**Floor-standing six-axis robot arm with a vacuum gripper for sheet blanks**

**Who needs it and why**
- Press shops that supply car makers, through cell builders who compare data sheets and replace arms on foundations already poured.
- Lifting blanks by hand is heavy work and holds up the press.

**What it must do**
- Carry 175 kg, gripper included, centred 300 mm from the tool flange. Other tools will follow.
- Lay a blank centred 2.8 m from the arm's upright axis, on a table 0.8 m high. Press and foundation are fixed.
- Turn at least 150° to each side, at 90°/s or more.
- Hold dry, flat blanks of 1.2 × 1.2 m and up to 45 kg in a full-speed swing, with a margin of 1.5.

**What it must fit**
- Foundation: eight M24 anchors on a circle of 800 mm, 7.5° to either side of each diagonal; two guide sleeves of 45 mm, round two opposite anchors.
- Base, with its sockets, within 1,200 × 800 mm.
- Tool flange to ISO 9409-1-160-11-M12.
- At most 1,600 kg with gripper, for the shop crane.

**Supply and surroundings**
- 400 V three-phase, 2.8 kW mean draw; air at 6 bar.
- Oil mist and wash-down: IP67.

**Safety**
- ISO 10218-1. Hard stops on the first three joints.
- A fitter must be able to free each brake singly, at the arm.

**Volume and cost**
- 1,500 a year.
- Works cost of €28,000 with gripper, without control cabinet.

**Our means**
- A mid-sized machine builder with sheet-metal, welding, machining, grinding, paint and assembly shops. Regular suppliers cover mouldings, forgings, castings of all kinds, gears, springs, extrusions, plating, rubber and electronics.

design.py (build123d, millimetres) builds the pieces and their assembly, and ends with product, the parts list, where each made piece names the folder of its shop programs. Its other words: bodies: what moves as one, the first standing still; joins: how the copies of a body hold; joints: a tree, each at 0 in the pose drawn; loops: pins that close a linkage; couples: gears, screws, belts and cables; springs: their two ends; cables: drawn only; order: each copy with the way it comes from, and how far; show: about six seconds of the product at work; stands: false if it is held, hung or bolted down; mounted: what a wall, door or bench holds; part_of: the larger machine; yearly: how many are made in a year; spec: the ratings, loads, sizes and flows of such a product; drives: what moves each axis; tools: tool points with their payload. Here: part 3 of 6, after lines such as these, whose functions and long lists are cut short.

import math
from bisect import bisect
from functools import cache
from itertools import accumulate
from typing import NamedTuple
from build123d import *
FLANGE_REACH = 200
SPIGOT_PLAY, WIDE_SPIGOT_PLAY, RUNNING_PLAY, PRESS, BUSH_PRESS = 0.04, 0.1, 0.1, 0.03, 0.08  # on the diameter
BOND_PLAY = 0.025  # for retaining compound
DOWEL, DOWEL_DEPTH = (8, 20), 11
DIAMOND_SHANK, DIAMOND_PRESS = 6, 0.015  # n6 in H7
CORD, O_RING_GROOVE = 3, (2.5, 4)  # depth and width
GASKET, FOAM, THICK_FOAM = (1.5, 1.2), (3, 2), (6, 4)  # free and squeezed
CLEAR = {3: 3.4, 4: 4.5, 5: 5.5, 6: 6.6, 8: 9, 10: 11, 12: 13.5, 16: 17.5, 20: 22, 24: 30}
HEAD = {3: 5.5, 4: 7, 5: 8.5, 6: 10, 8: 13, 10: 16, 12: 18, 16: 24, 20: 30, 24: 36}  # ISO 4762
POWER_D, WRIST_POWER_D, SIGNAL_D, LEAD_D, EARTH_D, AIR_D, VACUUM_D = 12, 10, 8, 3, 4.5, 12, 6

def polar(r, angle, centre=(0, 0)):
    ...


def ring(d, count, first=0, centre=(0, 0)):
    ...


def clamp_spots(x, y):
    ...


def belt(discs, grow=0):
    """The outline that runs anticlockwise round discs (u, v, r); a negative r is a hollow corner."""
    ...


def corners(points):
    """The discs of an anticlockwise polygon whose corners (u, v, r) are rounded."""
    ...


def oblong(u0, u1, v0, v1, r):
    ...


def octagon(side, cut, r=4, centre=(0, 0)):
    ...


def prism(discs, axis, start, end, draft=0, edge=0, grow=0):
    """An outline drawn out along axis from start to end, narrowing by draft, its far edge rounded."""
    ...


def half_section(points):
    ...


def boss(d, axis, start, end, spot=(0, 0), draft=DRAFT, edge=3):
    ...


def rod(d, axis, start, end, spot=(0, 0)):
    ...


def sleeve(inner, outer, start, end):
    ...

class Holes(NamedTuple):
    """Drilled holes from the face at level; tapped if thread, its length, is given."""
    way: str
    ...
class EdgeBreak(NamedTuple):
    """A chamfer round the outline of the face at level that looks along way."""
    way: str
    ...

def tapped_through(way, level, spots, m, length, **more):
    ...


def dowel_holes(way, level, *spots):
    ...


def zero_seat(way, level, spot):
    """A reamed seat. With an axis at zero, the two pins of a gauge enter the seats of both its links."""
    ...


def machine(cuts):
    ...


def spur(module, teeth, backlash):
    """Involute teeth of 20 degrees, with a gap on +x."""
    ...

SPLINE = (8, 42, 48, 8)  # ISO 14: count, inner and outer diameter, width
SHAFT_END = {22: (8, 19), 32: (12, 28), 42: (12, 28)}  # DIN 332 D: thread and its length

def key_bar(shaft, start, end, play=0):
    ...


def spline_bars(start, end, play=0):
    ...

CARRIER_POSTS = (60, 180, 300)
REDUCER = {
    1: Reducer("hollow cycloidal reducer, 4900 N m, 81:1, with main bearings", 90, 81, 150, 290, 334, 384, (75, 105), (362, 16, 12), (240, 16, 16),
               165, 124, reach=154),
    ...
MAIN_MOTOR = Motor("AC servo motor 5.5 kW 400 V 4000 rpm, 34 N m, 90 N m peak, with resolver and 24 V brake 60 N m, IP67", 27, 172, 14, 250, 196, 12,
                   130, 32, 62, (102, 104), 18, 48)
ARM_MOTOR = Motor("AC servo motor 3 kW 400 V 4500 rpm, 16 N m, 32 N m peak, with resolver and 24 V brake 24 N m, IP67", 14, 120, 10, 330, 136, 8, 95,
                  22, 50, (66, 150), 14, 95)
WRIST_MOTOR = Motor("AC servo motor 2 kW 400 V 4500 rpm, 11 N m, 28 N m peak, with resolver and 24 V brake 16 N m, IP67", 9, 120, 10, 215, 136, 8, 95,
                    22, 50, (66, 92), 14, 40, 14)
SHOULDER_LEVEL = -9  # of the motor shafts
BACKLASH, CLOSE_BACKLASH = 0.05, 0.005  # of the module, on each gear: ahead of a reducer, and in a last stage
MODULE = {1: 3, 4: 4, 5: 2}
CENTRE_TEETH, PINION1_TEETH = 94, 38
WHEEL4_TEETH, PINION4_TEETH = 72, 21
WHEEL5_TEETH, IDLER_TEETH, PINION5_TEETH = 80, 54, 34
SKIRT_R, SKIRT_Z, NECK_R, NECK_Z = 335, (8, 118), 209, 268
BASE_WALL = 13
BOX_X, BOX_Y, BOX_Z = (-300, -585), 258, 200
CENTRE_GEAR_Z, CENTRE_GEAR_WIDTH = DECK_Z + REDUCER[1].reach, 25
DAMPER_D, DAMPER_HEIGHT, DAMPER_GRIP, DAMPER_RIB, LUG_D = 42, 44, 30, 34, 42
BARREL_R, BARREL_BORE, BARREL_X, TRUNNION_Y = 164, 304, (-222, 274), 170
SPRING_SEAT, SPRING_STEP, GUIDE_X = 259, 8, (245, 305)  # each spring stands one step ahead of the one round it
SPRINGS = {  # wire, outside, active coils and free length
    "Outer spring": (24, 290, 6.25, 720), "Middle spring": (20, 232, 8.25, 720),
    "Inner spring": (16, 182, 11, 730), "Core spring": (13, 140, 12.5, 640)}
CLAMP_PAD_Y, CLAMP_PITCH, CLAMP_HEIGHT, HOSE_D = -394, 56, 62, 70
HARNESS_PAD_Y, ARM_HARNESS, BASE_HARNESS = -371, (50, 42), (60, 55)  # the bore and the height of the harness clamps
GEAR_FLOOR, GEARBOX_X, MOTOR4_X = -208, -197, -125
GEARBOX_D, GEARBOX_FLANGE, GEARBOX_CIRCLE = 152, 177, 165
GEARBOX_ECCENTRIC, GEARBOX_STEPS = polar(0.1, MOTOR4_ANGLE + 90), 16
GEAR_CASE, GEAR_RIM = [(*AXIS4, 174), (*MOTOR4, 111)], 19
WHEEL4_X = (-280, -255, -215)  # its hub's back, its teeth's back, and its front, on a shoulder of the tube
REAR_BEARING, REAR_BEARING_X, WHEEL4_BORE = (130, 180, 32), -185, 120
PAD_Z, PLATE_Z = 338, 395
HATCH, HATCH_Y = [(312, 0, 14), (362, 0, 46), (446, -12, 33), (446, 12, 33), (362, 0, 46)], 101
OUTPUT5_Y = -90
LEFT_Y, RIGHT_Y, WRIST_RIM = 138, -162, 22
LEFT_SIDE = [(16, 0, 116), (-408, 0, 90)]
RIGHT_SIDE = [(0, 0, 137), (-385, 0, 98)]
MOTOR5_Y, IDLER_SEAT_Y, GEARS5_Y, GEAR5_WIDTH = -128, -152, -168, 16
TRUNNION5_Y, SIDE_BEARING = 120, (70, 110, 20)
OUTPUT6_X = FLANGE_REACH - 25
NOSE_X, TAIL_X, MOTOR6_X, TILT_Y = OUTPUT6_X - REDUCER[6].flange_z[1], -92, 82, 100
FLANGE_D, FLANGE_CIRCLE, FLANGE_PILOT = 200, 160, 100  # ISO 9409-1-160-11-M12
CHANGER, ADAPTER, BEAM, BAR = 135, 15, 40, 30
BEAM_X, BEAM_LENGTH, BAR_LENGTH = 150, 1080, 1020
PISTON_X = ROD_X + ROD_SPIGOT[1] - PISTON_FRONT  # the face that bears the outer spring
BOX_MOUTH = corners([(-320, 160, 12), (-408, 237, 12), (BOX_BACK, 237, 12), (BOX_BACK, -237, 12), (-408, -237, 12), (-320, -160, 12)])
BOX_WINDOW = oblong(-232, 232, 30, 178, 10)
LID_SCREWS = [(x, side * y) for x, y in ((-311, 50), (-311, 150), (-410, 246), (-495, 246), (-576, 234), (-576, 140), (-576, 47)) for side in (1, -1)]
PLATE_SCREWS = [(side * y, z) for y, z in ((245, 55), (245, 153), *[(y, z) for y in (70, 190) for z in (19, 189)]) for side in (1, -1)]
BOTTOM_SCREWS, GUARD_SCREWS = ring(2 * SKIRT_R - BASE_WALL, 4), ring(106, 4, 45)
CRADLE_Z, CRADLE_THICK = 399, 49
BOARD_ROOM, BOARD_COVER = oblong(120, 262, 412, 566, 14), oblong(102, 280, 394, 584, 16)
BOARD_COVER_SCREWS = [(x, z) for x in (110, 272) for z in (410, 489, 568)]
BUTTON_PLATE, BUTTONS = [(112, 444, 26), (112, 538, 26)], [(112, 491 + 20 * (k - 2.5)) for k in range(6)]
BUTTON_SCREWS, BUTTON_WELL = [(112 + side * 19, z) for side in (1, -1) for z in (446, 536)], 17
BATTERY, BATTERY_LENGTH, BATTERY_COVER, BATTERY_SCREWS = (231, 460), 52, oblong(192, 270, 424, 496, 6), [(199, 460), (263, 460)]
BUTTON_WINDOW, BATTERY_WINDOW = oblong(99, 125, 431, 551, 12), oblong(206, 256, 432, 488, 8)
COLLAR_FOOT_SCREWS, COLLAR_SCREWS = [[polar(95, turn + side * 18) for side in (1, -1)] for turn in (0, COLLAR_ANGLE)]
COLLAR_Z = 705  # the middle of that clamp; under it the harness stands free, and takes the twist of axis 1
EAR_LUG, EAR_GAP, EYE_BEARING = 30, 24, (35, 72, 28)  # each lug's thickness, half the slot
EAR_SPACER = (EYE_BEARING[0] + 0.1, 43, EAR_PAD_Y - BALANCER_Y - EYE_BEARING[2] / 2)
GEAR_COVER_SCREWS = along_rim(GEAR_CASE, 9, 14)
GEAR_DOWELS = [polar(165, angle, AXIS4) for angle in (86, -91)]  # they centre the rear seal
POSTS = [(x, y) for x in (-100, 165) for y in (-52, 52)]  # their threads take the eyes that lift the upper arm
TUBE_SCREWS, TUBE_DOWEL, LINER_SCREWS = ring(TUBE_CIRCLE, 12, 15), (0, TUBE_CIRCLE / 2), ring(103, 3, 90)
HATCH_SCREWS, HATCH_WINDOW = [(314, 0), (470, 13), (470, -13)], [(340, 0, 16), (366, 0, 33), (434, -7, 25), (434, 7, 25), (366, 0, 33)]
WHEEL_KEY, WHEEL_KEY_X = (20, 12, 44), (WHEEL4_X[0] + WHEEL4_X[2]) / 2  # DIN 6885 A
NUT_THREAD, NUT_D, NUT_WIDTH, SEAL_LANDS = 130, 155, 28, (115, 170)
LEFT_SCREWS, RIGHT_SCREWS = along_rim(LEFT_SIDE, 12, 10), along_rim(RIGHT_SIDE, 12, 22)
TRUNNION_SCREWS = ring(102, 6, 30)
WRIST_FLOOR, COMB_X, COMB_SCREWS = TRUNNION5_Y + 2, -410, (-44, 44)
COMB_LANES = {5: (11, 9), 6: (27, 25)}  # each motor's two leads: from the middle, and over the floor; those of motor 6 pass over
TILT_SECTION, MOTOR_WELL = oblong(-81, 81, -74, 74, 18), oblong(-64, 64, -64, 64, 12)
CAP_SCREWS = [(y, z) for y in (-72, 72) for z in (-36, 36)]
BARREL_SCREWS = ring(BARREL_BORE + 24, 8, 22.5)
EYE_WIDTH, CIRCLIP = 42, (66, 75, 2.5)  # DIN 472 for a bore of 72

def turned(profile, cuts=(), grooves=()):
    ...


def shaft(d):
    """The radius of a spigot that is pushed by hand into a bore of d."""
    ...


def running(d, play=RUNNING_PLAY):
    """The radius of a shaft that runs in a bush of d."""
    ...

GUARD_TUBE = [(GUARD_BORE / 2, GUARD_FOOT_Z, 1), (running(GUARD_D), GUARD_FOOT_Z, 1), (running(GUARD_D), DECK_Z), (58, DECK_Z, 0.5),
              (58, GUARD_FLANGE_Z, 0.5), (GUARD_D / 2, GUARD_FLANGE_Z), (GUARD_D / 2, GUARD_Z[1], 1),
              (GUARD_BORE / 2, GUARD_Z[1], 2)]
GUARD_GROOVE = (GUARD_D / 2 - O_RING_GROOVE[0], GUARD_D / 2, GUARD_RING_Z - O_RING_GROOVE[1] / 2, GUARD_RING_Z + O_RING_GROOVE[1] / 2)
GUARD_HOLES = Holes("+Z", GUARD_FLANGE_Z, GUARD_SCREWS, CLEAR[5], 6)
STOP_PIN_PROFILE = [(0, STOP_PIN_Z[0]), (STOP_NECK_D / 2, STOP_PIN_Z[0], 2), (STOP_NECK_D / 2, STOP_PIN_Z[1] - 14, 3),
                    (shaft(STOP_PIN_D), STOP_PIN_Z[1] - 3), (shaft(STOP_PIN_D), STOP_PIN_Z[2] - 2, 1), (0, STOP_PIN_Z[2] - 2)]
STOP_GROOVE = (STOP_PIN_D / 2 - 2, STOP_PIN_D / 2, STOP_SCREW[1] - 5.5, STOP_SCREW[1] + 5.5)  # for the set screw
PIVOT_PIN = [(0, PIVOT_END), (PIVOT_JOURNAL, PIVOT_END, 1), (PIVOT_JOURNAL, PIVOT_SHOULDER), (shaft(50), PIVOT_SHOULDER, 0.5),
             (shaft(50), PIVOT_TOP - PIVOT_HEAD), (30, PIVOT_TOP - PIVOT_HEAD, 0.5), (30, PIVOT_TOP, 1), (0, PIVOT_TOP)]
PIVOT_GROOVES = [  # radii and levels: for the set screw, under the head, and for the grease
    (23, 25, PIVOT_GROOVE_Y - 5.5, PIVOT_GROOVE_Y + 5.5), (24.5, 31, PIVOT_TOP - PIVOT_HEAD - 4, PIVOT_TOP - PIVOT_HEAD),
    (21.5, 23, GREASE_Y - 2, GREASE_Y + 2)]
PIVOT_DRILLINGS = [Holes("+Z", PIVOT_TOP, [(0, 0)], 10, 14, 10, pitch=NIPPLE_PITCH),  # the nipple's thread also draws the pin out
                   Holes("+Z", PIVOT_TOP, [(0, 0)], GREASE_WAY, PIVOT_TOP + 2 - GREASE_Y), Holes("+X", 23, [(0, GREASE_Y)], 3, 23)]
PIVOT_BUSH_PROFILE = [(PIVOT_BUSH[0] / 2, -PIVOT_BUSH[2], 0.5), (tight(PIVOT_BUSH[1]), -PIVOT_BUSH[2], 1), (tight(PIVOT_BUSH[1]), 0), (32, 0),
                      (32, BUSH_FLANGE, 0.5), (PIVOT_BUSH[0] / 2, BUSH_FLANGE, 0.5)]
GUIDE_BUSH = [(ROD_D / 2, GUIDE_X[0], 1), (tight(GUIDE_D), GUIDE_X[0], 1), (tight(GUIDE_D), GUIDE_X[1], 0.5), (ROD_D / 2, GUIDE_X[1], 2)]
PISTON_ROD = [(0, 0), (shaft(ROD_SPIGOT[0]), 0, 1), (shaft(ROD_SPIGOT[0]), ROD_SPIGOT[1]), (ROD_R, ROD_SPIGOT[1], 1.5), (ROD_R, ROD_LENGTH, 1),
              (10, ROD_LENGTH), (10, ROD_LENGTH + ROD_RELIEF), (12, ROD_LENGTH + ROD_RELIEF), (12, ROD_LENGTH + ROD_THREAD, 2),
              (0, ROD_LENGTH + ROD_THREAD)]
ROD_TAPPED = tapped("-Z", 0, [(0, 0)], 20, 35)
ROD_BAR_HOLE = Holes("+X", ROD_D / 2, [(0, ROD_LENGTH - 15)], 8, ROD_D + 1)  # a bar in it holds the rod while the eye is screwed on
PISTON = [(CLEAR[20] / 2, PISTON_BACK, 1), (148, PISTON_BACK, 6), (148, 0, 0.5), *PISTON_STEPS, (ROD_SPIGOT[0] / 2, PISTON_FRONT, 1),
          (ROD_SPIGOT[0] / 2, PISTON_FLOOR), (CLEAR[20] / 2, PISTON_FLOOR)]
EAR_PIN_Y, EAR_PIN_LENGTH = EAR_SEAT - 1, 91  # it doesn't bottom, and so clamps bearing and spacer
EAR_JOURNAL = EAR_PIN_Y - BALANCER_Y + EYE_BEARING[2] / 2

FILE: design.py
EAR_PIN = [(CLEAR[16] / 2, 0, 0.5), (shaft(EYE_BEARING[0]), 0, 1), (shaft(EYE_BEARING[0]), EAR_JOURNAL), (shaft(44), EAR_JOURNAL, 0.5),
           (shaft(44), EAR_PIN_LENGTH, 1), (CLEAR[16] / 2, EAR_PIN_LENGTH, 0.5)]
EYE_SPACER = [(EAR_SPACER[0] / 2, 0, 0.5), (EAR_SPACER[1] / 2, 0, 0.5), (EAR_SPACER[1] / 2, EAR_SPACER[2], 0.5),
              (EAR_SPACER[0] / 2, EAR_SPACER[2], 0.5)]
LINER_FLANGE = 6  # it keeps the wrist's cables off the raw bore
TUBE_LINER = [(40, -50, 2), (44.5, -50, 1), (44.5, 0), (57, 0, 0.5), (57, LINER_FLANGE, 1), (40, LINER_FLANGE, 4)]
LINER_HOLES = Holes("+Z", LINER_FLANGE, [(u, -v) for u, v in LINER_SCREWS], CLEAR[4], LINER_FLANGE + 1)
WRIST_TRUNNION = [(26, TILT_Y - SIDE_BEARING[2], 2), (shaft(SIDE_BEARING[0]), TILT_Y - SIDE_BEARING[2], 1), (shaft(SIDE_BEARING[0]), TILT_Y + 0.5),
                  (shaft(80), TILT_Y + 0.5, 1), (shaft(80), TRUNNION5_Y), (60, TRUNNION5_Y, 0.5),
                  (60, TRUNNION5_Y + 10, 1), (26, TRUNNION5_Y + 10, 3)]
TRUNNION_HOLES = Holes("+Z", TRUNNION5_Y + 10, TRUNNION_SCREWS, CLEAR[8], 11)
IDLER_BEARING = (20, 47, 14)
IDLER_SHOULDER = IDLER_SEAT_Y - GEARS5_Y + 1
IDLER_AXLE = [(CLEAR[8] / 2, -7, 0.5), (shaft(20), -7, 0.5), (shaft(20), 0), (14, 0, 0.5), (14, IDLER_SHOULDER, 0.5), (shaft(20), IDLER_SHOULDER),
              (shaft(20), IDLER_SHOULDER + 13.5, 0.5), (CLEAR[8] / 2, IDLER_SHOULDER + 13.5, 0.5)]
POST = [(CLEAR[12] / 2, 0, 0.5), (15, 0, 1), (15, PLATE_Z - PAD_Z, 1), (CLEAR[12] / 2, PLATE_Z - PAD_Z, 0.5)]
FLANGE_THICK, FLANGE_RECESS = FLANGE_REACH - OUTPUT6_X, 8
TOOL_FLANGE = [(0, FLANGE_RECESS), (FLANGE_PILOT / 2, FLANGE_RECESS), (FLANGE_PILOT / 2, 0, 1), (FLANGE_D / 2, 0, 1.5),
               (FLANGE_D / 2, FLANGE_THICK + 4, 1.5), (REDUCER[6].output / 2, FLANGE_THICK + 4, 1), (REDUCER[6].output / 2, FLANGE_THICK),
               (0, FLANGE_THICK)]
TOOL_HOLES = ring(FLANGE_CIRCLE, 12)
FLANGE_SCREWS = Holes("-Z", FLANGE_RECESS + 10.5, REDUCER[6].output_spots(), CLEAR[10], 7.5, spot=17.5, above=11)  # the heads lie under the recess
TOOL_FLANGE_CUTS = [tapped_through("-Z", 0, TOOL_HOLES[1:], 12, 30), Holes("-Z", 0, TOOL_HOLES[:1], 12, 30, fit=True),
                    dowel_holes("+Z", FLANGE_THICK, REDUCER[6].dowel_spot()), zero_seat("-X", -FLANGE_D / 2, (0, 14))]


def make_guard_tube():
    return turned(GUARD_TUBE, [GUARD_HOLES], [GUARD_GROOVE])


def make_stop_pin():
    return turned(STOP_PIN_PROFILE, grooves=[STOP_GROOVE])


def make_pivot_pin():
    return turned(PIVOT_PIN, PIVOT_DRILLINGS, PIVOT_GROOVES)


def make_pivot_bush():
    return turned(PIVOT_BUSH_PROFILE)


def make_guide_bush():
    return turned(GUIDE_BUSH)


def make_piston_rod():
    return turned(PISTON_ROD, [ROD_TAPPED, ROD_BAR_HOLE])


def make_piston():
    return turned(PISTON)


def make_ear_pin():
    return turned(EAR_PIN)


def make_eye_spacer():
    return turned(EYE_SPACER)


def make_tube_liner():
    return turned(TUBE_LINER, [LINER_HOLES])


def make_wrist_trunnion():
    return turned(WRIST_TRUNNION, [TRUNNION_HOLES])


def make_idler_axle():
    return turned(IDLER_AXLE)


def make_hose_plate_post():
    return turned(POST)


def make_tool_flange():
    return turned(TOOL_FLANGE, [FLANGE_SCREWS, *TOOL_FLANGE_CUTS])


def make_spring(name):
    wire, outside, *_ = SPRINGS[name]
    with BuildPart() as part:
        revolve(sleeve(outside - 2 * wire, outside, 0, SPRING_SEAT - PISTON_X), Axis.Z)
    return part.part


# ================================================================ spur gears; the teeth run from z = 0 to width
class Gear(NamedTuple):
    module: float
    teeth: int
    width: float
    bore: float
    hub: tuple = ()  # diameter, length
    keyed: bool = True
    seat: tuple = ()  # a recess in the face at z = 0: diameter, depth
    backlash: float = BACKLASH
    splined: bool = False

    @property
    def length(self):
        return self.width + (self.hub[1] if self.hub else 0)

    def blank(self):
        tip, bore = self.module * (self.teeth / 2 + 1), self.bore / 2
        hub = [(self.hub[0] / 2, self.width), (self.hub[0] / 2, self.length, 1)] if self.hub else []
        seat = [(bore, self.seat[1]), (self.seat[0] / 2, self.seat[1]), (self.seat[0] / 2, 0, 0.5)] if self.seat else [(bore, 0, 0.5)]
        return [*seat, (tip, 0), (tip, self.width), *hub, (bore, self.length, 0.5)]


CENTRE_GEAR = Gear(MODULE[1], CENTRE_TEETH, CENTRE_GEAR_WIDTH + 3, 96, keyed=False, seat=(REDUCER[1].gear, 3))
CENTRE_GEAR_HOLES = Holes("+Z", CENTRE_GEAR.width, ring(110, 8, 22.5), CLEAR[6], CENTRE_GEAR.width + 1)
CENTRE_GEAR_WINDOWS = Holes("+Z", CENTRE_GEAR.width, ring(196, 10), 50, CENTRE_GEAR.width + 1)
PINION1 = Gear(MODULE[1], PINION1_TEETH, 30, MAIN_MOTOR.shaft, (62, 57), seat=(46, 33))
WHEEL4 = Gear(MODULE[4], WHEEL4_TEETH, WHEEL4_X[2] - WHEEL4_X[1], WHEEL4_BORE, (152, WHEEL4_X[1] - WHEEL4_X[0]), backlash=CLOSE_BACKLASH)
WHEEL4_WINDOWS = Holes("-Z", 0, ring(210, 8, 22.5), 40, WHEEL4.width + 1)
PINION4 = Gear(MODULE[4], PINION4_TEETH, 42, SPLINE[1], backlash=CLOSE_BACKLASH, splined=True)
WHEEL5 = Gear(MODULE[5], WHEEL5_TEETH, GEAR5_WIDTH, 22)
IDLER = Gear(MODULE[5], IDLER_TEETH, GEAR5_WIDTH + 1, 41, keyed=False, seat=(IDLER_BEARING[1] + BOND_PLAY, IDLER_BEARING[2]))
PINION5 = Gear(MODULE[5], PINION5_TEETH, GEAR5_WIDTH, WRIST_MOTOR.shaft, (40, MOTOR5_Y + SHOULDER_LEVEL - GEARS5_Y))


def gear(g, cuts=()):
    with BuildPart() as part:
        extrude(spur(g.module, g.teeth, g.backlash), g.width, dir=(0, 0, 1))
        add(rod(g.module * (g.teeth - 4), "Z", -1, g.width + 1), mode=Mode.SUBTRACT)
        revolve(half_section([(min(p[0], g.module * (g.teeth / 2 - 1.5)), *p[1:]) for p in g.blank()]), Axis.Z)
        if g.keyed:
            add(spline_bars(-1, g.length + 1) if g.splined else key_bar(g.bore, -1, g.length + 1), mode=Mode.SUBTRACT)
        machine(cuts)
    return part.part


def make_centre_gear():
    return gear(CENTRE_GEAR, [CENTRE_GEAR_HOLES, CENTRE_GEAR_WINDOWS])


def make_axis_1_pinion():
    return gear(PINION1)


def make_axis_4_wheel():
    return gear(WHEEL4, [WHEEL4_WINDOWS])


def make_axis_4_pinion():
    return gear(PINION4)


def make_axis_5_wheel():
    return gear(WHEEL5)


def make_axis_5_idler():
    return gear(IDLER)


def make_axis_5_pinion():
    return gear(PINION5)


# ================================================================ laser-cut plates, from z = 0 up
def rim_breaks(outline, thickness):
    """Both edges of a plate that is too large to tumble."""
    return [EdgeBreak("+Z", thickness, outline), EdgeBreak("-Z", 0, outline)]

def plate(outline, thickness, holes, chamfered=False):
    """holes: {diameter: spots}"""
    with BuildPart() as part:
        with BuildSketch():
            add(belt(outline))
            for d, spots in holes.items():
                with Locations(*spots):
                    Circle(d / 2, mode=Mode.SUBTRACT)
        extrude(amount=thickness, dir=(0, 0, 1))
        if chamfered:
            machine(rim_breaks(outline, thickness))
    return part.part


THIN_SHEET, COVER_SHEET, BRACKET_SHEET, THICK_SHEET = 1.5, 3, 6, 8
PLATE_X = BOX_X[1] - THICK_FOAM[1] - COVER_SHEET  # the connector plate's outer face
LID = corners([(BOX_X[0] - 1, 171, 8), (-400, BOX_Y + 1, 12), (PLATE_X, BOX_Y + 1, 4), (PLATE_X, -BOX_Y - 1, 4), (-400, -BOX_Y - 1, 12),
               (BOX_X[0] - 1, -171, 8)])
CONNECTOR_PLATE = oblong(-BOX_Y, BOX_Y, SKIRT_Z[0], BOX_Z - 0.5, 4)
SOCKETS, SOCKET_THREAD = [(-30, 135), (-30, 65), (-110, 135), (-110, 65), (-185, 100)], 32  # signals, tool power, tool signals, air, bus
POWER_SOCKETS, POWER_FIXING = [(120, 135), (120, 65)], [(u, v) for u in (-65, 65) for v in (-16, 16)]  # Han 24 B: motors 1 to 3, and 4 to 6
POWER_SCREWS = [(y + u, z + v) for y, z in POWER_SOCKETS for u, v in POWER_FIXING]
BOARD_SIZE, BOARDS = (124, 66), [(191, 526), (191, 452)]
BOARD_HOLES = [(u * (BOARD_SIZE[0] / 2 - 5), v * (BOARD_SIZE[1] / 2 - 5)) for u in (1, -1) for v in (1, -1)]
STANDOFFS, STANDOFF = [(x + u, z + v) for x, z in BOARDS for u, v in BOARD_HOLES], 12
STANDOFF_D, BOARD_CORNER, BOARD_THICK, PLUG_PITCH = 4.2, 2, 1.6, 15.5
RESOLVER_PLUGS, BATTERY_PLUG = [(PLUG_PITCH * (k - 3), 24) for k in range(7)], (32, -26)  # the last of the row takes the supply
BRAKE_PLUGS, BUTTON_PLUGS, BRAKE_INLET = *[[(u, v) for u, _ in RESOLVER_PLUGS[:6]] for v in (-21, 0)], (47, 0)
HOSE_PLATE = corners([(490, -160, 20), (490, 140, 20), (-430, 140, 30), (-430, -160, 30)])
HOSE_BRACKET_X, HOSE_BRACKET_Y, HOSE_BRACKET_RISE, BEND_R = (262, 420, 490), (50, 140), 83, 14
HOSE_Y, HOSE_CLAMPS_X, RETURN_CLAMP = sum(HOSE_BRACKET_Y) / 2, (305, 435), (440, -110)
RETURN_SPRING, RETURN_FOOT = 680, [(30, side * 20) for side in (1, -1)]  # its length at rest, and the screws ahead of the guide
RETURN_SCREWS = [(RETURN_CLAMP[0] + x, RETURN_CLAMP[1] + y) for x, y in RETURN_FOOT]
BRACKET_SCREWS = [(442, HOSE_Y + side * 28) for side in (1, -1)]
HARNESS_CLAMP = (240, 55)
LINE_CLAMP_X, LINE_CLAMPS_Y = 305, (-110, 25)  # two clamps under the plate carry the tool's lines clear over the arm tube
LINE_CLAMPS = [(LINE_CLAMP_X, y) for y in LINE_CLAMPS_Y]
HARNESS_SCREWS = [(x, y) for clamp in (HARNESS_CLAMP, *LINE_CLAMPS) for y, x in clamp_spots(*clamp[::-1])]
# An arm on the robot's half of the tool changer holds the end of the upper hose; x points away from axis 6
HOSE_ARM_ANGLE, HOSE_END_X, MODULE_X, MODULE_PORTS = -90, 250, 150, [(side * 12, -28) for side in (1, -1)]
HOSE_ARM = corners([(110, -40, 6), (HOSE_END_X + 46, -24, 8), (HOSE_END_X + 46, 24, 8), (110, 40, 6)])
HOSE_ARM_SCREWS = [(130, side * 22) for side in (1, -1)]
SHELF_SCREWS = [spot for x in HOSE_CLAMPS_X for spot in clamp_spots(x, HOSE_Y)]
ADAPTER_SCREWS = [(x, y) for x in (-BEAM_X, BEAM_X) for y in (-105, 105)]
CHANGER_SCREWS, CHANGER_DOWELS = [polar(FLANGE_CIRCLE / 2, a) for a in (60, 120, 240, 300)], ring(FLANGE_CIRCLE, 2)


def make_box_lid():
    return plate(LID, COVER_SHEET, {CLEAR[6]: LID_SCREWS}, chamfered=True)


def make_connector_plate():
    with BuildPart() as part:
        add(plate(CONNECTOR_PLATE, COVER_SHEET, {CLEAR[6]: PLATE_SCREWS, SOCKET_THREAD + 0.5: SOCKETS, CLEAR[4]: POWER_SCREWS}, chamfered=True))
        add([prism(oblong(y - 56, y + 56, z - 18, z + 18, 3), "Z", -1, 4) for y, z in POWER_SOCKETS], mode=Mode.SUBTRACT)
    return part.part


def make_bottom_plate():
    with BuildPart() as part:
        with BuildSketch():
            Circle(SKIRT_R - BASE_WALL - 2)
            with PolarLocations(SKIRT_R - 20, 4):
                RectangleRounded(40, 70, 6)
            with Locations(*BOTTOM_SCREWS):
                Circle(CLEAR[6] / 2, mode=Mode.SUBTRACT)
        extrude(amount=THIN_SHEET)
    return part.part


def make_board_cover():
    return plate(BOARD_COVER, COVER_SHEET, {CLEAR[6]: BOARD_COVER_SCREWS, STANDOFF_D: STANDOFFS})


def make_button_plate():
    return plate(BUTTON_PLATE, COVER_SHEET, {CLEAR[5]: BUTTON_SCREWS, 12: BUTTONS})


def make_button_guard():
    """Each button lies 4 deep in a hole of its own, where only a fingertip reaches it."""
    return plate(BUTTON_PLATE, THICK_SHEET, {CLEAR[5]: BUTTON_SCREWS, BUTTON_WELL: BUTTONS})


def make_battery_cover():
    return plate(BATTERY_COVER, COVER_SHEET, {CLEAR[5]: BATTERY_SCREWS})


def make_tube_hatch():
    return plate(HATCH, COVER_SHEET, {CLEAR[6]: HATCH_SCREWS})


def make_hose_plate():
    return plate(HOSE_PLATE, THICK_SHEET, {CLEAR[12]: POSTS, CLEAR[8]: BRACKET_SCREWS + RETURN_SCREWS + HARNESS_SCREWS}, chamfered=True)


def make_hose_arm():
    return plate(HOSE_ARM, THICK_SHEET, {CLEAR[8]: HOSE_ARM_SCREWS + clamp_spots(HOSE_END_X, 0)})


ADAPTER_PLATE = oblong(-BEAM_X - 25, BEAM_X + 25, -130, 130, 15)


def make_adapter_plate():
    holes = {CLEAR[12]: CHANGER_SCREWS, CLEAR[8]: ADAPTER_SCREWS, DOWEL[0]: CHANGER_DOWELS[:1], DIAMOND_SHANK: CHANGER_DOWELS[1:]}
    return plate(ADAPTER_PLATE, ADAPTER, holes, chamfered=True)


HOSE_BRACKET_HOLES = [Holes("-Z", 0, BRACKET_SCREWS, CLEAR[8], BRACKET_SHEET + 1),
                      Holes("+Z", HOSE_BRACKET_RISE, SHELF_SCREWS, CLEAR[8], BRACKET_SHEET + 1)]


def make_hose_bracket():
    """A C whose foot lies on the hose plate, at z = 0."""
    shelf, foot, front = HOSE_BRACKET_X
    t, top = BRACKET_SHEET, HOSE_BRACKET_RISE
    with BuildPart() as part:
        add(prism(oblong(shelf - 50, front, 0, top, BEND_R + t), "Y", *HOSE_BRACKET_Y))
        add(prism(oblong(shelf - 60, front - t, t, top - t, BEND_R), "Y", 0, 200), mode=Mode.SUBTRACT)
        add([Solid.make_box(x, 400, z, Plane((0, -200, -1))) for x, z in ((shelf, top + 2), (foot, top / 2))], mode=Mode.SUBTRACT)
        machine(HOSE_BRACKET_HOLES)
    return part.part


# The collar's bracket: x points away from axis 1, and its foot lies on the frame's cradle, at z = 0
COLLAR_WEB_X, COLLAR_TOE_X, COLLAR_FOOT_Y, COLLAR_CORNER = BASE_HARNESS[1], 110, 45, 8
COLLAR_CLAMP, POWER_CLAMP, CLAMP_SEAT = (0, COLLAR_Z - CRADLE_Z), (88, 250), (24, 46)  # (y, z) on the web; half the room for a clamp's foot
COLLAR_WEB = [(COLLAR_FOOT_Y, 150, 30),
              *[(POWER_CLAMP[0] + CLAMP_SEAT[0], POWER_CLAMP[1] + side * CLAMP_SEAT[1], COLLAR_CORNER) for side in (-1, 1)],
              *[(y, COLLAR_CLAMP[1] + CLAMP_SEAT[1], COLLAR_CORNER) for y in (CLAMP_SEAT[0], -COLLAR_FOOT_Y)]]
COLLAR_WEB_SCREWS = [(y, z) for clamp in (COLLAR_CLAMP, POWER_CLAMP) for z, y in clamp_spots(*clamp[::-1])]
COLLAR_FOOT_HOLES = Holes("-Z", 0, COLLAR_FOOT_SCREWS, CLEAR[8], BRACKET_SHEET + 1)


def make_collar_bracket():
    """An L that holds the collar clamp on axis 1. A clamp on its wing keeps the arm's power cables off the lower arm and the balancer."""
    x, y, t, far = COLLAR_WEB_X, COLLAR_FOOT_Y, BRACKET_SHEET, 500
    with BuildPart() as part:
        add(prism(oblong(x, far, 0, far, BEND_R + t), "Y", -far, far))
        add(prism(oblong(x + t, far + t, t, far + t, BEND_R), "Y", -far, far), mode=Mode.SUBTRACT)
        add(prism(corners([(-y, -far, 1), (y, -far, 1), *COLLAR_WEB]), "X", 0, COLLAR_TOE_X), mode=Mode.INTERSECT)
        fillet(part.edges().filter_by(Axis.Z).group_by(Axis.X)[-1], COLLAR_CORNER)
        machine([COLLAR_FOOT_HOLES, Holes("-X", x, COLLAR_WEB_SCREWS, CLEAR[8], t + 1)])
    return part.part


UPRIGHT_SIZE, UPRIGHT_Y = (60, 74, 340), 450  # width, foot, height
UPRIGHT_HOLES, UPRIGHT_SCREWS = [(0, z) for z in (235, 295)], [(0, -38), (0, -62)]
UPRIGHT_CUTS = [Holes("+Z", BRACKET_SHEET, UPRIGHT_SCREWS, CLEAR[8], BRACKET_SHEET + 1), Holes("+Y", 0, UPRIGHT_HOLES, CLEAR[6], BRACKET_SHEET + 1)]


def make_upright():
    """An L on the end of a beam, its foot toward -y. With the wrist bent square it limits axis 6, and the controller keeps it clear."""
    width, foot, height = UPRIGHT_SIZE
    t = BRACKET_SHEET
    with BuildPart() as part:
        add(prism(oblong(-foot - 50, 0, 0, height + 50, BEND_R + t), "X", -width / 2, width / 2))
        add(prism(oblong(-foot - 60, -t, t, height + 60, BEND_R), "X", -width, width), mode=Mode.SUBTRACT)
        add(Solid.make_box(2 * width, foot + 1, height + 1, Plane((-width, -foot, -1))), mode=Mode.INTERSECT)
        machine(UPRIGHT_CUTS)
    return part.part


def make_board():
    return plate(oblong(-BOARD_SIZE[0] / 2, BOARD_SIZE[0] / 2, -BOARD_SIZE[1] / 2, BOARD_SIZE[1] / 2, BOARD_CORNER), BOARD_THICK, {3.2: BOARD_HOLES})


# ================================================================ gaskets, drawn as they are cut
def gasket(outline, window, thickness, d, screws):
    with BuildPart() as part:
        add(plate(outline, thickness, {d: screws}))
        add(prism(window, "Z", -1, thickness + 1), mode=Mode.SUBTRACT)
    return part.part


def wrist_gasket(outline, screws):
    return gasket(outline, [(u, v, r + 1 - WRIST_RIM) for u, v, r in outline], GASKET[0], CLEAR[8], screws)


def make_cable_cover_gasket():
    return wrist_gasket(LEFT_SIDE, LEFT_SCREWS)


def make_gear_cover_gasket():
    return wrist_gasket(RIGHT_SIDE, RIGHT_SCREWS)


def make_arm_gasket():
    return gasket(GEAR_CASE, [(u, v, r + 1.5 - GEAR_RIM) for u, v, r in GEAR_CASE], GASKET[0], CLEAR[8], GEAR_COVER_SCREWS + GEAR_DOWELS)


def make_board_gasket():
    return gasket(BOARD_COVER, BOARD_ROOM, FOAM[0], CLEAR[6], BOARD_COVER_SCREWS)


def make_button_gasket():
    return gasket(BUTTON_PLATE, BUTTON_WINDOW, FOAM[0], CLEAR[5], BUTTON_SCREWS)


def make_battery_gasket():
    return gasket(BATTERY_COVER, BATTERY_WINDOW, FOAM[0], CLEAR[5], BATTERY_SCREWS)


def make_lid_gasket():
    return gasket(corners([(BOX_X[0] - 3, 169, 8), (-401, BOX_Y - 2, 12), (BOX_X[1], BOX_Y - 2, 4), (BOX_X[1], 2 - BOX_Y, 4), (-401, 2 - BOX_Y, 12),
                           (BOX_X[0] - 3, -169, 8)]), BOX_MOUTH, FOAM[0], CLEAR[6], LID_SCREWS)


def make_connector_gasket():
    return gasket(CONNECTOR_PLATE, BOX_WINDOW, THICK_FOAM[0], CLEAR[6], PLATE_SCREWS)


def make_hatch_gasket():
    return gasket(HATCH, HATCH_WINDOW, FOAM[0], CLEAR[6], HATCH_SCREWS)


def make_balancer_gasket():
    return gasket([(0, 0, BARREL_R + 12)], [(0, 0, BARREL_BORE / 2)], GASKET[0], CLEAR[10], BARREL_SCREWS)


def make_cap_gasket():
    return gasket(TILT_SECTION, MOTOR_WELL, GASKET[0], CLEAR[6], CAP_SCREWS)


# ================================================================ slotted aluminium bars, along z
def slot_outline(size):
    """Slot 8 in the face at +y."""
    face, lip, half, floor = size / 2, size / 2 - (2.2 if size == BAR else 4.3), 8.25 if size == BAR else 10, size / 2 - (9 if size == BAR else 12.3)
    side = [(4.1, face + 1), (4.1, lip), (half, lip), (half, half + 2.8), (floor - 2.8, floor)]
    return [*side, *[(-u, v) for u, v in side[::-1]]]


def bar_section(size):
    with BuildSketch() as section:
        RectangleRounded(size, size, 2)
        with PolarLocations(0, 4):
            Polygon(*slot_outline(size)[::-1], align=None, mode=Mode.SUBTRACT)
        Circle(3.4, mode=Mode.SUBTRACT)
    return section.sketch


BAR_HOLES = Holes("-Y", -BAR / 2, [(0, side * BEAM_X) for side in (1, -1)], 8.2, BAR + 1)


def make_cup_bar():
    with BuildPart() as part:
        extrude(bar_section(BAR), BAR_LENGTH / 2, both=True)
        machine([BAR_HOLES])
    return part.part


def make_beam():
    with BuildPart() as part:
        extrude(bar_section(BEAM), BEAM_LENGTH / 2, both=True)
    return part.part


# ================================================================ bought: fasteners, bearings and seals
@cache
def make_screw(m, length):
    """ISO 4762"""
    with BuildPart() as part:
        revolve(half_section([(0, -length), (m / 2, -length, 0.6), (m / 2, 0), (HEAD[m] / 2, 0), (HEAD[m] / 2, m, m / 10), (0, m)]), Axis.Z)
        with BuildSketch(Plane.XY.offset(m)):
            RegularPolygon(0.4 * m, 6, major_radius=False)
        extrude(amount=-0.55 * m, mode=Mode.SUBTRACT)
    return part.part


def make_button_screw(length):
    """ISO 7380 M6"""
    with BuildPart() as part:
        revolve(half_section([(0, -length), (3, -length, 0.6), (3, 0), (5.25, 0), (5.25, 0.5), (4.75, 1.3), (2.2, 3.3), (0, 3.3)]), Axis.Z)
    return part.part


def make_set_screw(length=20, socket=7.8):
    """ISO 4026 M10x20, or the shorter taper plug DIN 906, whose taper is left out"""
    with BuildPart() as part:
        revolve(half_section([(0, -length), (5, -length, 0.6), (5, 0), (0, 0)]), Axis.Z)
        with BuildSketch():
            RegularPolygon(2.5, 6, major_radius=False)
        extrude(amount=-socket, mode=Mode.SUBTRACT)
    return part.part


def make_ring(inner, outer, width):
    """A washer, seal or ring of a bearing, standing on z = 0."""
    with BuildPart() as part:
        revolve(sleeve(inner, outer, 0, width), Axis.Z)
    return part.part


def make_inner_ring(bore, outside, width):
    return make_ring(bore, bore + 0.32 * (outside - bore), width)


def make_outer_ring(bore, outside, width):
    """With its rolling elements."""
    with BuildPart() as part:
        inside, land = bore / 2 + 0.16 * (outside - bore) + 0.05, outside / 2 - 0.14 * (outside - bore)
        revolve(half_section([(land, 0), (outside / 2, 0, 0.3), (outside / 2, width, 0.3), (land, width), (land, width - 1), (inside, width - 1),
                              (inside, 1), (land, 1)]), Axis.Z)
    return part.part


def make_lip_seal(bore, outside, width):
    """DIN 3760"""
    with BuildPart() as part:
        revolve(half_section([(bore / 2 + 2, width), (bore / 2 - 0.5, width * 0.4), (bore / 2 + 3, width * 0.2), (bore / 2 + 4, width - 3),
                              (outside / 2 - 3, width - 3), (outside / 2 - 3, 0), (outside / 2, 0, 0.5), (outside / 2, width)]), Axis.Z)
    return part.part


def make_o_ring(bore, cord=CORD):
    with BuildPart() as part:
        Torus(bore / 2 + cord / 2, cord / 2)
    return part.part


def ring_bore(spigot):
    """Of the O-ring in the groove of a spigot of that diameter."""
    return spigot - 2 * O_RING_GROOVE[0]


def o_ring_groove(spigot, z):
    depth, width = O_RING_GROOVE
    revolve(sleeve(spigot - 2 * depth, spigot + 1, z - width / 2, z + width / 2), Axis.Z, mode=Mode.SUBTRACT)


def make_hex_part(thread, length, flats, height, bore=0):
    """A plug or nut: a hexagon on z = 0 and a thread below it."""
    with BuildPart() as part:
        with BuildSketch():
            RegularPolygon(flats / 2, 6, major_radius=False)
        extrude(amount=height)
        if length:
            add(rod(thread, "Z", -length, 0))
        if bore:
            add(rod(bore, "Z", -length - 1, height + 1), mode=Mode.SUBTRACT)
    return part.part


def make_nylon_nut(m, flats, height, top):
    """ISO 10511"""
    with BuildPart() as part:
        add([make_hex_part(m, 0, flats, height, m), make_ring(m, 0.9 * flats, top)])
    return part.part


def make_oil_plug():
    """DIN 908"""
    with BuildPart() as part:
        revolve(half_section([(0, -10), (8, -10, 0.6), (8, 0), (10.5, 0), (10.5, 4, 0.5), (0, 4)]), Axis.Z)
        with BuildSketch(Plane.XY.offset(4)):
            RegularPolygon(4, 6, major_radius=False)
        extrude(amount=-7, mode=Mode.SUBTRACT)
    return part.part


def make_membrane_vent():
    with BuildPart() as part:
        add([make_hex_part(16, 10, 19, 6), boss(18, "Z", 6, 11, edge=2)])
        add([rod(8, "Z", -11, 9), rod(2, "X", -10, 10, (0, 7.5))], mode=Mode.SUBTRACT)
    return part.part


def make_grease_nipple():
    """DIN 71412 A"""
    with BuildPart() as part:
        add(make_hex_part(10, 5.5, 11, 4))
        revolve(half_section([(0, 4), (2.5, 4), (2.5, 7), (3.25, 8), (3.25, 9), (2, 11), (0, 11)]), Axis.Z)
        add(rod(2, "Z", -6, 12), mode=Mode.SUBTRACT)
    return part.part


def make_pivot_cap():
    with BuildPart() as part:
        revolve(half_section([(31, -7), (34, -7, 1), (34, 0), (46, 0), (45, 3), (30, 14), (0, 17), (0, 14.5), (29, 11.5), (31, 9)]), Axis.Z)
    return part.part


def make_circlip():
    with BuildPart() as part:
        add(make_ring(*CIRCLIP))
        with Locations((CIRCLIP[1] / 2, 0, 0)):
            Box(20, 18, 10, mode=Mode.SUBTRACT)
    return part.part


def make_drain_elbow():
    """Its hose tail points along x."""
    with BuildPart() as part:
        add([make_hex_part(16, 10, 19, 7), rod(17, "Z", 7, 27), rod(11, "X", 0, 32, (0, 18))])
        add([rod(8, "Z", -11, 22), rod(8, "X", 0, 33, (0, 18))], mode=Mode.SUBTRACT)
    return part.part


def make_drain_valve():
    """With its cap on; the hose tail points to -z."""
    with BuildPart() as part:
        add([make_hex_part(16, 14, 22, 7), rod(11, "Z", -36, 0), boss(19, "Z", 7, 22, edge=2)])
        add(rod(8, "Z", -37, 7), mode=Mode.SUBTRACT)
    return part.part


def make_bumper():
    with BuildPart() as part:
        add(prism(oblong(-27, 27, -30, 30, 8), "Z", 0, 18, 6, 4))
        machine([Holes("+Z", 6, [(0, 0)], CLEAR[8], 7, spot=15, above=13)])
    return part.part


def make_lock_nut():
    """KMFE 26 L; its nose bears on the inner ring only."""
    with BuildPart() as part:
        revolve(half_section([(NUT_THREAD / 2, 0), (72, 0), (72, 7), (NUT_D / 2, 7), (NUT_D / 2, NUT_WIDTH, 1), (NUT_THREAD / 2, NUT_WIDTH)]), Axis.Z)
        with PolarLocations(NUT_D / 2, 4):
            Box(10, 12, 3 * NUT_WIDTH, mode=Mode.SUBTRACT)
    return part.part


def make_wheel_key():
    with BuildPart() as part:
        with BuildSketch():
            SlotOverall(WHEEL_KEY[2], WHEEL_KEY[0])
        extrude(amount=WHEEL_KEY[1])
    return part.part


def make_damper():
    with BuildPart() as part:
        revolve(half_section([(CLEAR[12] / 2, 0), (DAMPER_D / 2, 0), (DAMPER_D / 2, DAMPER_HEIGHT, 3), (10, DAMPER_HEIGHT), (10, DAMPER_GRIP),
                              (CLEAR[12] / 2, DAMPER_GRIP)]), Axis.Z)
    return part.part


def reducer_sizes(r):
    """Radius of the bearings' inner seat and of the case's bore, the cranks' circle and the discs' faces."""
    return r.output / 2 - r.output / 30, r.output / 2 + 4, (r.output + r.gear) / 4 - r.output / 16, (0.28 * r.length, 0.54 * r.length)


def reducer_windows(r, play):
    """Where the carrier's three posts pass through the discs."""
    if r.through:
        return [[(*polar(r.output_screws[0] / 2, post + side), 9 + play) for side in r.through] for post in CARRIER_POSTS]
    middle, half = (0.39, 0.04) if r.gear > r.output / 3 else (0.34, 0.066)
    return [[(*polar(middle * r.output, post + side), half * r.output + play) for side in (-17, 17)] for post in CARRIER_POSTS]


def crank_spots(r):
    return ring(2 * reducer_sizes(r)[2], 3)


def case_ring_z(r):
    """Where the O-ring lies on the spigot that goes into the casting."""
    return r.flange_z[0] - 7 if r is REDUCER[5] else r.flange_z[1] + 7


def make_reducer_case(r):
    _, bore, _, (front, back) = reducer_sizes(r)
    (f0, f1), outside = r.flange_z, shaft(r.case)
    with BuildPart() as part:
        revolve(half_section([(bore, 8), (outside, 8, 1), (outside, f0), (r.flange / 2, f0), (r.flange / 2, f1), (outside, f1),
                              (outside, r.case_end, 1), (bore, r.case_end), (bore, back), (bore - 7, back), (bore - 7, front), (bore, front)]),
                Axis.Z)
        o_ring_groove(r.case, case_ring_z(r))
        add([rod(CLEAR[r.case_screws[2]], "Z", f0, f1, spot) for spot in r.case_spots()], mode=Mode.SUBTRACT)
    return part.part


def make_reducer_carrier(r):
    seat, _, _, (front, back) = reducer_sizes(r)
    hollow, m = r.gear / 2 + 1, r.output_screws[2]
    with BuildPart() as part:
        revolve(half_section([(hollow, 0), (shaft(r.output), 0, 1), (shaft(r.output), front / 2 + 3), (seat, front / 2 + 3), (seat, front),
                              (hollow, front)]), Axis.Z)
        shoulder = back + front / 2 - 3
        revolve(half_section([(hollow, back), (seat, back), (seat, shoulder), (r.output / 2, shoulder), (r.output / 2, r.case_end),
                              (hollow, r.case_end)]), Axis.Z)
        add([prism(post, "Z", front, back) for post in reducer_windows(r, 0)])
        add([rod(r.output / 8, "Z", crank_front(r), r.length, spot) for spot in crank_spots(r)], mode=Mode.SUBTRACT)
        revolve(sleeve(r.face_ring, r.face_ring + 2 * O_RING_GROOVE[1], 0, O_RING_GROOVE[0]), Axis.Z, mode=Mode.SUBTRACT)
        machine([dowel_holes("-Z", 0, r.dowel_spot())._replace(d=DIAMOND_SHANK)])
        if not r.shaft:
            add(rod(r.gear + 8, "Z", back + 6, back + 16), mode=Mode.SUBTRACT)
        if r.through:
            machine([Holes("+Z", r.case_end, r.output_spots(), CLEAR[m], r.case_end + 1)])
        else:
            add([rod(m, "Z", 0, output_thread(r), spot) for spot in r.output_spots()], mode=Mode.SUBTRACT)
    return part.part


def output_thread(r):
    return round(0.21 * r.length + 1)


def crank_front(r):
    """The cranks end behind the output's threads."""
    return output_thread(r) + 2


def make_cycloid_disc(r):
    seat, bore, _, (front, back) = reducer_sizes(r)
    with BuildPart() as part:
        with BuildSketch():
            Circle(bore - 7.5)
            with PolarLocations(bore - 7.5 + r.output / 110, 39):
                Circle(r.output / 50, mode=Mode.SUBTRACT)
            Circle(r.gear / 2 + 2, mode=Mode.SUBTRACT)
            with Locations(*crank_spots(r)):
                Circle(r.output / 16, mode=Mode.SUBTRACT)
            add([belt(window) for window in reducer_windows(r, 1.5)], mode=Mode.SUBTRACT)
        extrude(amount=(back - front) / 2 - 0.5)
    return part.part


def make_crank(r):
    """A crankshaft with its spur gear."""
    front, wheel = crank_front(r), reducer_sizes(r)[2] - r.gear / 2 - 0.5
    with BuildPart() as part:
        revolve(half_section([(0, front), (r.output / 16, front), (r.output / 16, r.case_end + 2), (wheel, r.case_end + 2),
                              (wheel, r.length - 4), (0, r.length - 4)]), Axis.Z)
    return part.part


def main_bearing_z(r):
    _, _, _, (front, back) = reducer_sizes(r)
    return front / 2 + 3, back


def make_main_bearing(r):
    seat, bore, _, (front, _) = reducer_sizes(r)
    return make_ring(2 * seat + 0.1, 2 * bore, front / 2 - 3)


def make_reducer_seal(r):
    return make_ring(r.output - 1.2, 2 * reducer_sizes(r)[1], min(8, main_bearing_z(r)[0] - 8.5))


def tap_shaft_end(d, level, inward=1):
    m, length = SHAFT_END[d]
    add(rod(m, "Z", level, level + inward * length), mode=Mode.SUBTRACT)


def make_input_gear(r):
    back = reducer_sizes(r)[3][1]
    with BuildPart() as part:
        if not r.shaft:
            revolve(sleeve(r.gear - 2, r.gear + 7.9, back + 6.05, back + 15.95), Axis.Z)  # its bearing
        if r is REDUCER[1]:
            revolve(sleeve(96, 2 * shaft(r.gear), 12, r.reach), Axis.Z)
            add([rod(6, "Z", r.reach - 19, r.reach, spot) for spot in CENTRE_GEAR_HOLES.spots], mode=Mode.SUBTRACT)
        elif r.shaft:
            add(rod(r.gear, "Z", 0.3 * r.length, r.reach))
            floor = r.reach - (MAIN_MOTOR if r.shaft == MAIN_MOTOR.shaft else WRIST_MOTOR).shaft_length - SHOULDER_LEVEL - 1
            add([rod(r.shaft, "Z", floor, r.reach), key_bar(r.shaft, floor, r.reach), rod(CLEAR[SHAFT_END[r.shaft][0]], "Z", 0, floor)],
                mode=Mode.SUBTRACT)
        else:
            add([rod(r.gear, "Z", 0.3 * r.length, OUTPUT5_Y - GEARS5_Y), rod(2 * shaft(WHEEL5.bore), "Z", r.length, r.reach),
                 key_bar(WHEEL5.bore, OUTPUT5_Y - GEARS5_Y, r.reach - 3, 0.2)])
            tap_shaft_end(WHEEL5.bore, r.reach, -1)
    return part.part


GEARBOX_LENGTH = MOTOR4_X - GEARBOX_X
GEARBOX_SHAFT_END, SUN_END = -GEARBOX_LENGTH - 58, 17 - GEARBOX_LENGTH
GEARBOX_RING_Z, GEARBOX_JOURNAL, GEARBOX_SHAFT = 8 - GEARBOX_LENGTH, 56, (-GEARBOX_ECCENTRIC[0], -GEARBOX_ECCENTRIC[1])
GEARBOX_THREADS = ring(ARM_MOTOR.circle, GEARBOX_STEPS, 0, GEARBOX_SHAFT)  # the motor stands upright at every setting


def make_gearbox_case():
    """About its spigot; z = 0 is the face that takes the motor."""
    with BuildPart() as part:
        outside, end = shaft(GEARBOX_D), -GEARBOX_LENGTH
        revolve(half_section([(0, 0), (0, end - 8), (GEARBOX_FLANGE / 2, end - 8), (GEARBOX_FLANGE / 2, end), (outside, end), (outside, 0, 1)]),
                Axis.Z)
        o_ring_groove(GEARBOX_D, GEARBOX_RING_Z)
        add([rod(CLEAR[6], "Z", end - 9, end, spot) for spot in ring(GEARBOX_CIRCLE, GEARBOX_STEPS)], mode=Mode.SUBTRACT)
        add([rod(d, "Z", start, stop, GEARBOX_SHAFT)
             for d, start, stop in ((ARM_MOTOR.spigot, -24, 0), (116, end + 4, -24), (GEARBOX_JOURNAL, end - 9, end + 4))]
            + [rod(8, "Z", -20, 0, spot) for spot in GEARBOX_THREADS], mode=Mode.SUBTRACT)
    return part.part


def make_gearbox_output():
    """The planet carrier with its planets and splined shaft."""
    end, seat, journal = -GEARBOX_LENGTH, (PINION4.bore + PRESS) / 2, running(GEARBOX_JOURNAL)
    with BuildPart() as part:
        revolve(half_section([(0, GEARBOX_SHAFT_END), (seat, GEARBOX_SHAFT_END, 1), (seat, end - 17), (journal, end - 17),
                              (journal, end + 5), (55, end + 5), (55, end + 16), (9, end + 16), (9, end + 7), (0, end + 7)]), Axis.Z)
        add([rod(40, "Z", end + 16, end + 44, spot) for spot in ring(74, 3)])
        add(spline_bars(GEARBOX_SHAFT_END + 1, end - 17, 0.4))
        tap_shaft_end(PINION4.bore, GEARBOX_SHAFT_END)
    return part.part


def make_sun_gear():
    with BuildPart() as part:
        add(rod(33, "Z", SUN_END, SHOULDER_LEVEL))
        add([rod(ARM_MOTOR.shaft, "Z", -51, 0), key_bar(ARM_MOTOR.shaft, -51, 0), rod(CLEAR[8], "Z", SUN_END, 0)], mode=Mode.SUBTRACT)
    return part.part


# ================================================================ bought: servo motors
def motor_sizes(m):
    """The rotor's two ends, the housing's end, and the radius of the room in it."""
    return m.flange + 11, m.flange + 11 + m.rotor[1], m.length - m.cover, m.side * 0.4


def motor_sockets(m):
    """Of the power and the signal lead, on the side +x of the cover: y, z."""
    return [(y, m.length - m.cover / 2) for y in (-16, 16)]


def side_screws(y, levels):
    """Their heads, in pairs on the outer side of motor 4."""
    return [boss(8, "Y", y - 1, y + 2.5, (x, z), 0, 1) for x in (-18, 18) for z in levels]


def make_motor_housing(m):
    front, _, end, room = motor_sizes(m)
    with BuildPart() as part:
        add(prism(octagon(m.side, m.corner), "Z", 0, m.flange))
        add(prism(octagon(m.side - 8, m.side * 0.235, 6), "Z", m.flange, end))
        revolve(half_section([(0, -m.pilot), (shaft(m.spigot), -m.pilot, 1), (shaft(m.spigot), 0), (0, 0)]), Axis.Z)
        revolve(half_section([(0, -20), (21, -20), (21, -8), (m.shaft / 2 + 2, -8), (m.shaft / 2 + 2, 0), (m.shaft + 4, 0),
                              (m.shaft + 4, m.flange + 1), (room, m.flange + 1), (room, end + 1), (0, end + 1)]), Axis.Z, mode=Mode.SUBTRACT)
        o_ring_groove(m.spigot, m.ring_z)
        add([rod(CLEAR[m.screw], "Z", -1, m.flange + 1, spot) for spot in m.spots()], mode=Mode.SUBTRACT)
        add([rod(HEAD[m.screw] + 12, "Z", m.flange, end, spot) for spot in m.spots()], mode=Mode.SUBTRACT)  # flutes behind the screws
        if m is ARM_MOTOR:
            add(side_screws(m.side / 2 - 4, [m.flange + 12]))
    return part.part


def make_motor_stator(m):
    front, back, _, room = motor_sizes(m)
    with BuildPart() as part:
        gap = m.rotor[0] / 2 + 0.8
        revolve(half_section([(gap, front), (gap + 2, front), (gap + 2, front - 8), (room - 3, front - 8), (room - 3, front), (room, front),
                              (room, back), (gap, back)]), Axis.Z)
    return part.part


def make_motor_rotor(m):
    front, back, end, _ = motor_sizes(m)
    with BuildPart() as part:
        seat, journal = shaft(m.shaft), m.shaft / 2 + 1.5
        revolve(half_section([(0, -m.shaft_length), (seat, -m.shaft_length, 1), (seat, SHOULDER_LEVEL), (journal, SHOULDER_LEVEL), (journal, front),
                              (m.rotor[0] / 2, front), (m.rotor[0] / 2, back), (journal, back), (journal, end), (8, end), (8, end + 22),
                              (0, end + 22)]), Axis.Z)
        add(key_bar(m.shaft, 3 - m.shaft_length, -14, 0.2))
        tap_shaft_end(m.shaft, -m.shaft_length)
    return part.part


def make_motor_bearing(m):
    return make_ring(m.shaft + 3.1, 2 * m.shaft + 8, 14)


def make_motor_brake(m):
    """It also carries the rear bearing."""
    _, back, end, room = motor_sizes(m)
    with BuildPart() as part:
        revolve(half_section([(m.shaft + 4, back + 4), (room, back + 4), (room, end), (m.shaft / 2 + 2, end), (m.shaft / 2 + 2, back + 18),
                              (m.shaft + 4, back + 18)]), Axis.Z)
    return part.part


def make_resolver():
    return make_ring(16.4, 52, 20)


def make_motor_cover(m):
    end = motor_sizes(m)[2]
    side, cut = (m.side - 20, 28) if m is WRIST_MOTOR else (m.side - 6, m.side * 0.24)
    with BuildPart() as part:
        add(prism(octagon(side, cut, 8), "Z", end, m.length, 1, 3))
        add(prism(octagon(side - 8, cut - 2, 5), "Z", end - 1, m.length - 4), mode=Mode.SUBTRACT)
        add([boss(8, "Z", m.length - 1, m.length + 2, spot, 0, 1) for spot in ring(side - 22, 6, 30)])
        if m is not WRIST_MOTOR:
            add([rod(MOTOR_PLUG[0], "X", side / 2 - 3, side / 2 + 14, spot) for spot in motor_sockets(m)])
        if m is ARM_MOTOR:  # the lid of its terminals
            add(prism(oblong(-25, 25, end + 8, m.length - 10, 6), "Y", side / 2 - 3, side / 2 + 1.5))
            add(side_screws(side / 2 + 1.5, [end + 15, m.length - 17]))
    return part.part


MOTOR_PLUG, WRIST_SOCKETS, WRIST_SOCKET_HEIGHT = (23, 28, 10, 40), [(0, -11), (0, 11)], 7  # thread, diameter, grip and length


def make_motor_plug():
    thread, d, grip, length = MOTOR_PLUG
    with BuildPart() as part:
        revolve(half_section([(thread / 2, -grip), (d / 2, -grip, 1), (d / 2, 6, 1), (11, 6), (11, length - grip - 8), (8, length - grip),
                              (0, length - grip), (0, 0), (thread / 2, 0)]), Axis.Z)
    return part.part


def make_wrist_sockets():
    """They are ordered on a motor's side or on its rear, and lie within its square."""
    with BuildPart() as part:
        add(prism(oblong(-11, 11, -22, 22, 10), "Z", 0, WRIST_SOCKET_HEIGHT))
        add([rod(14, "Z", 1, WRIST_SOCKET_HEIGHT, spot) for spot in WRIST_SOCKETS], mode=Mode.SUBTRACT)
    return part.part


def make_angled_plug(height):
    """Its sleeve screws into the socket and is turned from the top; the lead leaves along x."""
    with BuildPart() as part:
        add([rod(14, "Z", -5.5, 0), boss(18, "Z", 0, height + 9, draft=0), rod(14, "X", 0, 20, (0, height))])
    return part.part


# ================================================================ bought: electrics, hose fittings and vacuum parts
def make_socket():
    with BuildPart() as part:
        revolve(half_section([(0, -22), (SOCKET_THREAD / 2, -22, 1), (SOCKET_THREAD / 2, 1.5), (18.7, 1.5), (18.7, 0), (21, 0), (21, 4, 1), (17, 4),
                              (17, 26, 1), (14, 26), (14, 8), (0, 8)]), Axis.Z)
        with Locations((13.5, 0, 16)):
            Box(3, 3, 16)  # the key
    return part.part


def make_power_socket():
    with BuildPart() as part:
        add(prism(oblong(-70, 70, -22, 22, 4), "Z", 0, 5))
        add(prism(oblong(-59, 59, -21, 21, 5), "Z", 5, 38, 1))
        add(prism(oblong(-54, 54, -17, 17, 3), "Z", -20, 0))
        add([prism(oblong(-55, 55, -17, 17, 3), "Z", 20, 40), *[rod(CLEAR[4], "Z", -1, 6, spot) for spot in POWER_FIXING]], mode=Mode.SUBTRACT)
    return part.part


def make_push_button():
    with BuildPart() as part:
        revolve(half_section([(0, -22), (5, -22), (5, -8), (6, -8), (6, 0.8), (7.2, 0.8), (7.2, 0), (8, 0), (8, 2, 0.5), (4.5, 2), (4.5, 4, 1),
                              (0, 4)]), Axis.Z)
    return part.part


def make_battery():
    """Two C cells side by side, and the keyed socket for their lead."""
    with BuildPart() as part:
        add(prism(oblong(-13.5, 13.5, -26.5, 26.5, 12), "Z", 0, BATTERY_LENGTH, edge=2))
        add(prism(oblong(-4, 4, -6, 6, 1), "Z", BATTERY_LENGTH, BATTERY_LENGTH + 8))
    return part.part


def make_junction_box():
    with BuildPart() as part:
        add(prism(oblong(-45, 45, -16, 64, 6), "Z", 0, 100, edge=3))
        machine([Holes("+Z", 6, [(side * 28, 0) for side in (1, -1)], CLEAR[6], 7, spot=12, above=100)])
    return part.part

def make_hose_clamp(foot=oblong(-42, 42, -20, 20, 6), holes=clamp_spots(0, 0)):
    """The hose runs along x."""
    with BuildPart() as part:
        add(prism(foot, "Z", 0, 10))
        add(prism([(0, CLAMP_HEIGHT, 52), (-14, 9, 5), (14, 9, 5)], "X", -16, 16))
        add(prism(oblong(-9, 9, CLAMP_HEIGHT + 46, CLAMP_HEIGHT + 66, 4), "X", -12, 12))  # the latch
        add([rod(HOSE_D + 4, "X", -20, 20, (0, CLAMP_HEIGHT)), *[rod(CLEAR[8], "Z", -1, 11, spot) for spot in holes]], mode=Mode.SUBTRACT)
    return part.part


def make_hose_return():
    """The hose slides in the guide; the spring round it, drawn as a tube, pushes a collar on the hose back toward -x."""
    centre, collar = (0, CLAMP_HEIGHT), -16 - RETURN_SPRING
    with BuildPart() as part:
        add(make_hose_clamp(oblong(-24, 44, -32, 32, 6), RETURN_FOOT))
        add([rod(HOSE_D + 14, "X", collar, -16, centre), rod(HOSE_D + 26, "X", collar - 24, collar, centre)])
        add([rod(HOSE_D + 6, "X", collar, -16, centre), rod(HOSE_D + 1, "X", collar - 25, collar, centre)], mode=Mode.SUBTRACT)
    return part.part


def make_comb_clamp():
    """Four cables side by side, along x."""
    with BuildPart() as part:
        add([prism(oblong(-8, 8, -52, 52, 4), "Z", 0, 8), prism(oblong(-8, 8, -37, 37, 2), "Z", 8, COMB_LANES[6][1] + 10)])
        add([rod(d, "X", -9, 9, (side * y, z)) for y, z in COMB_LANES.values() for side, d in ((1, WRIST_POWER_D), (-1, SIGNAL_D))],
            mode=Mode.SUBTRACT)
        add([rod(CLEAR[5], "Z", -1, 9, (0, y)) for y in COMB_SCREWS], mode=Mode.SUBTRACT)
    return part.part


def make_harness_clamp(bore, height):
    """It grips a bundle of cables that runs along x."""
    with BuildPart() as part:
        add(prism(oblong(-42, 42, -20, 20, 6), "Z", 0, 10))
        add(prism([(0, height, bore / 2 + 6), (-14, 9, 5), (14, 9, 5)], "X", -16, 16))
        add([rod(bore, "X", -20, 20, (0, height)), *[rod(CLEAR[8], "Z", -1, 11, spot) for spot in clamp_spots(0, 0)]], mode=Mode.SUBTRACT)
    return part.part


# The cables of each bundle: radius and angle of the lane, and diameter
BASE_LANES = [*[(19, 45 * k, d) for k, d in zip((4, 5, 2, 1, 0, 3, 7, 6), 4 * [POWER_D] + 2 * [WRIST_POWER_D] + 2 * [AIR_D])],
              *[(6, 120 * k, SIGNAL_D) for k in (1, 0, 2)]]
POWER_LANES = [(16, 20 + 60 * k, d) for k, d in zip((4, 5, 0, 3), 2 * [POWER_D] + 2 * [WRIST_POWER_D])]
BOARD_LANES = [*[(11, 60 * k, SIGNAL_D) for k in range(6)], (0, 0, SIGNAL_D)]
ARM_LANES = [(16, 90 * axis + 45 * k, d) for axis in (3, 4, 5, 6) for k, d in enumerate((POWER_D if axis < 5 else WRIST_POWER_D, SIGNAL_D))]
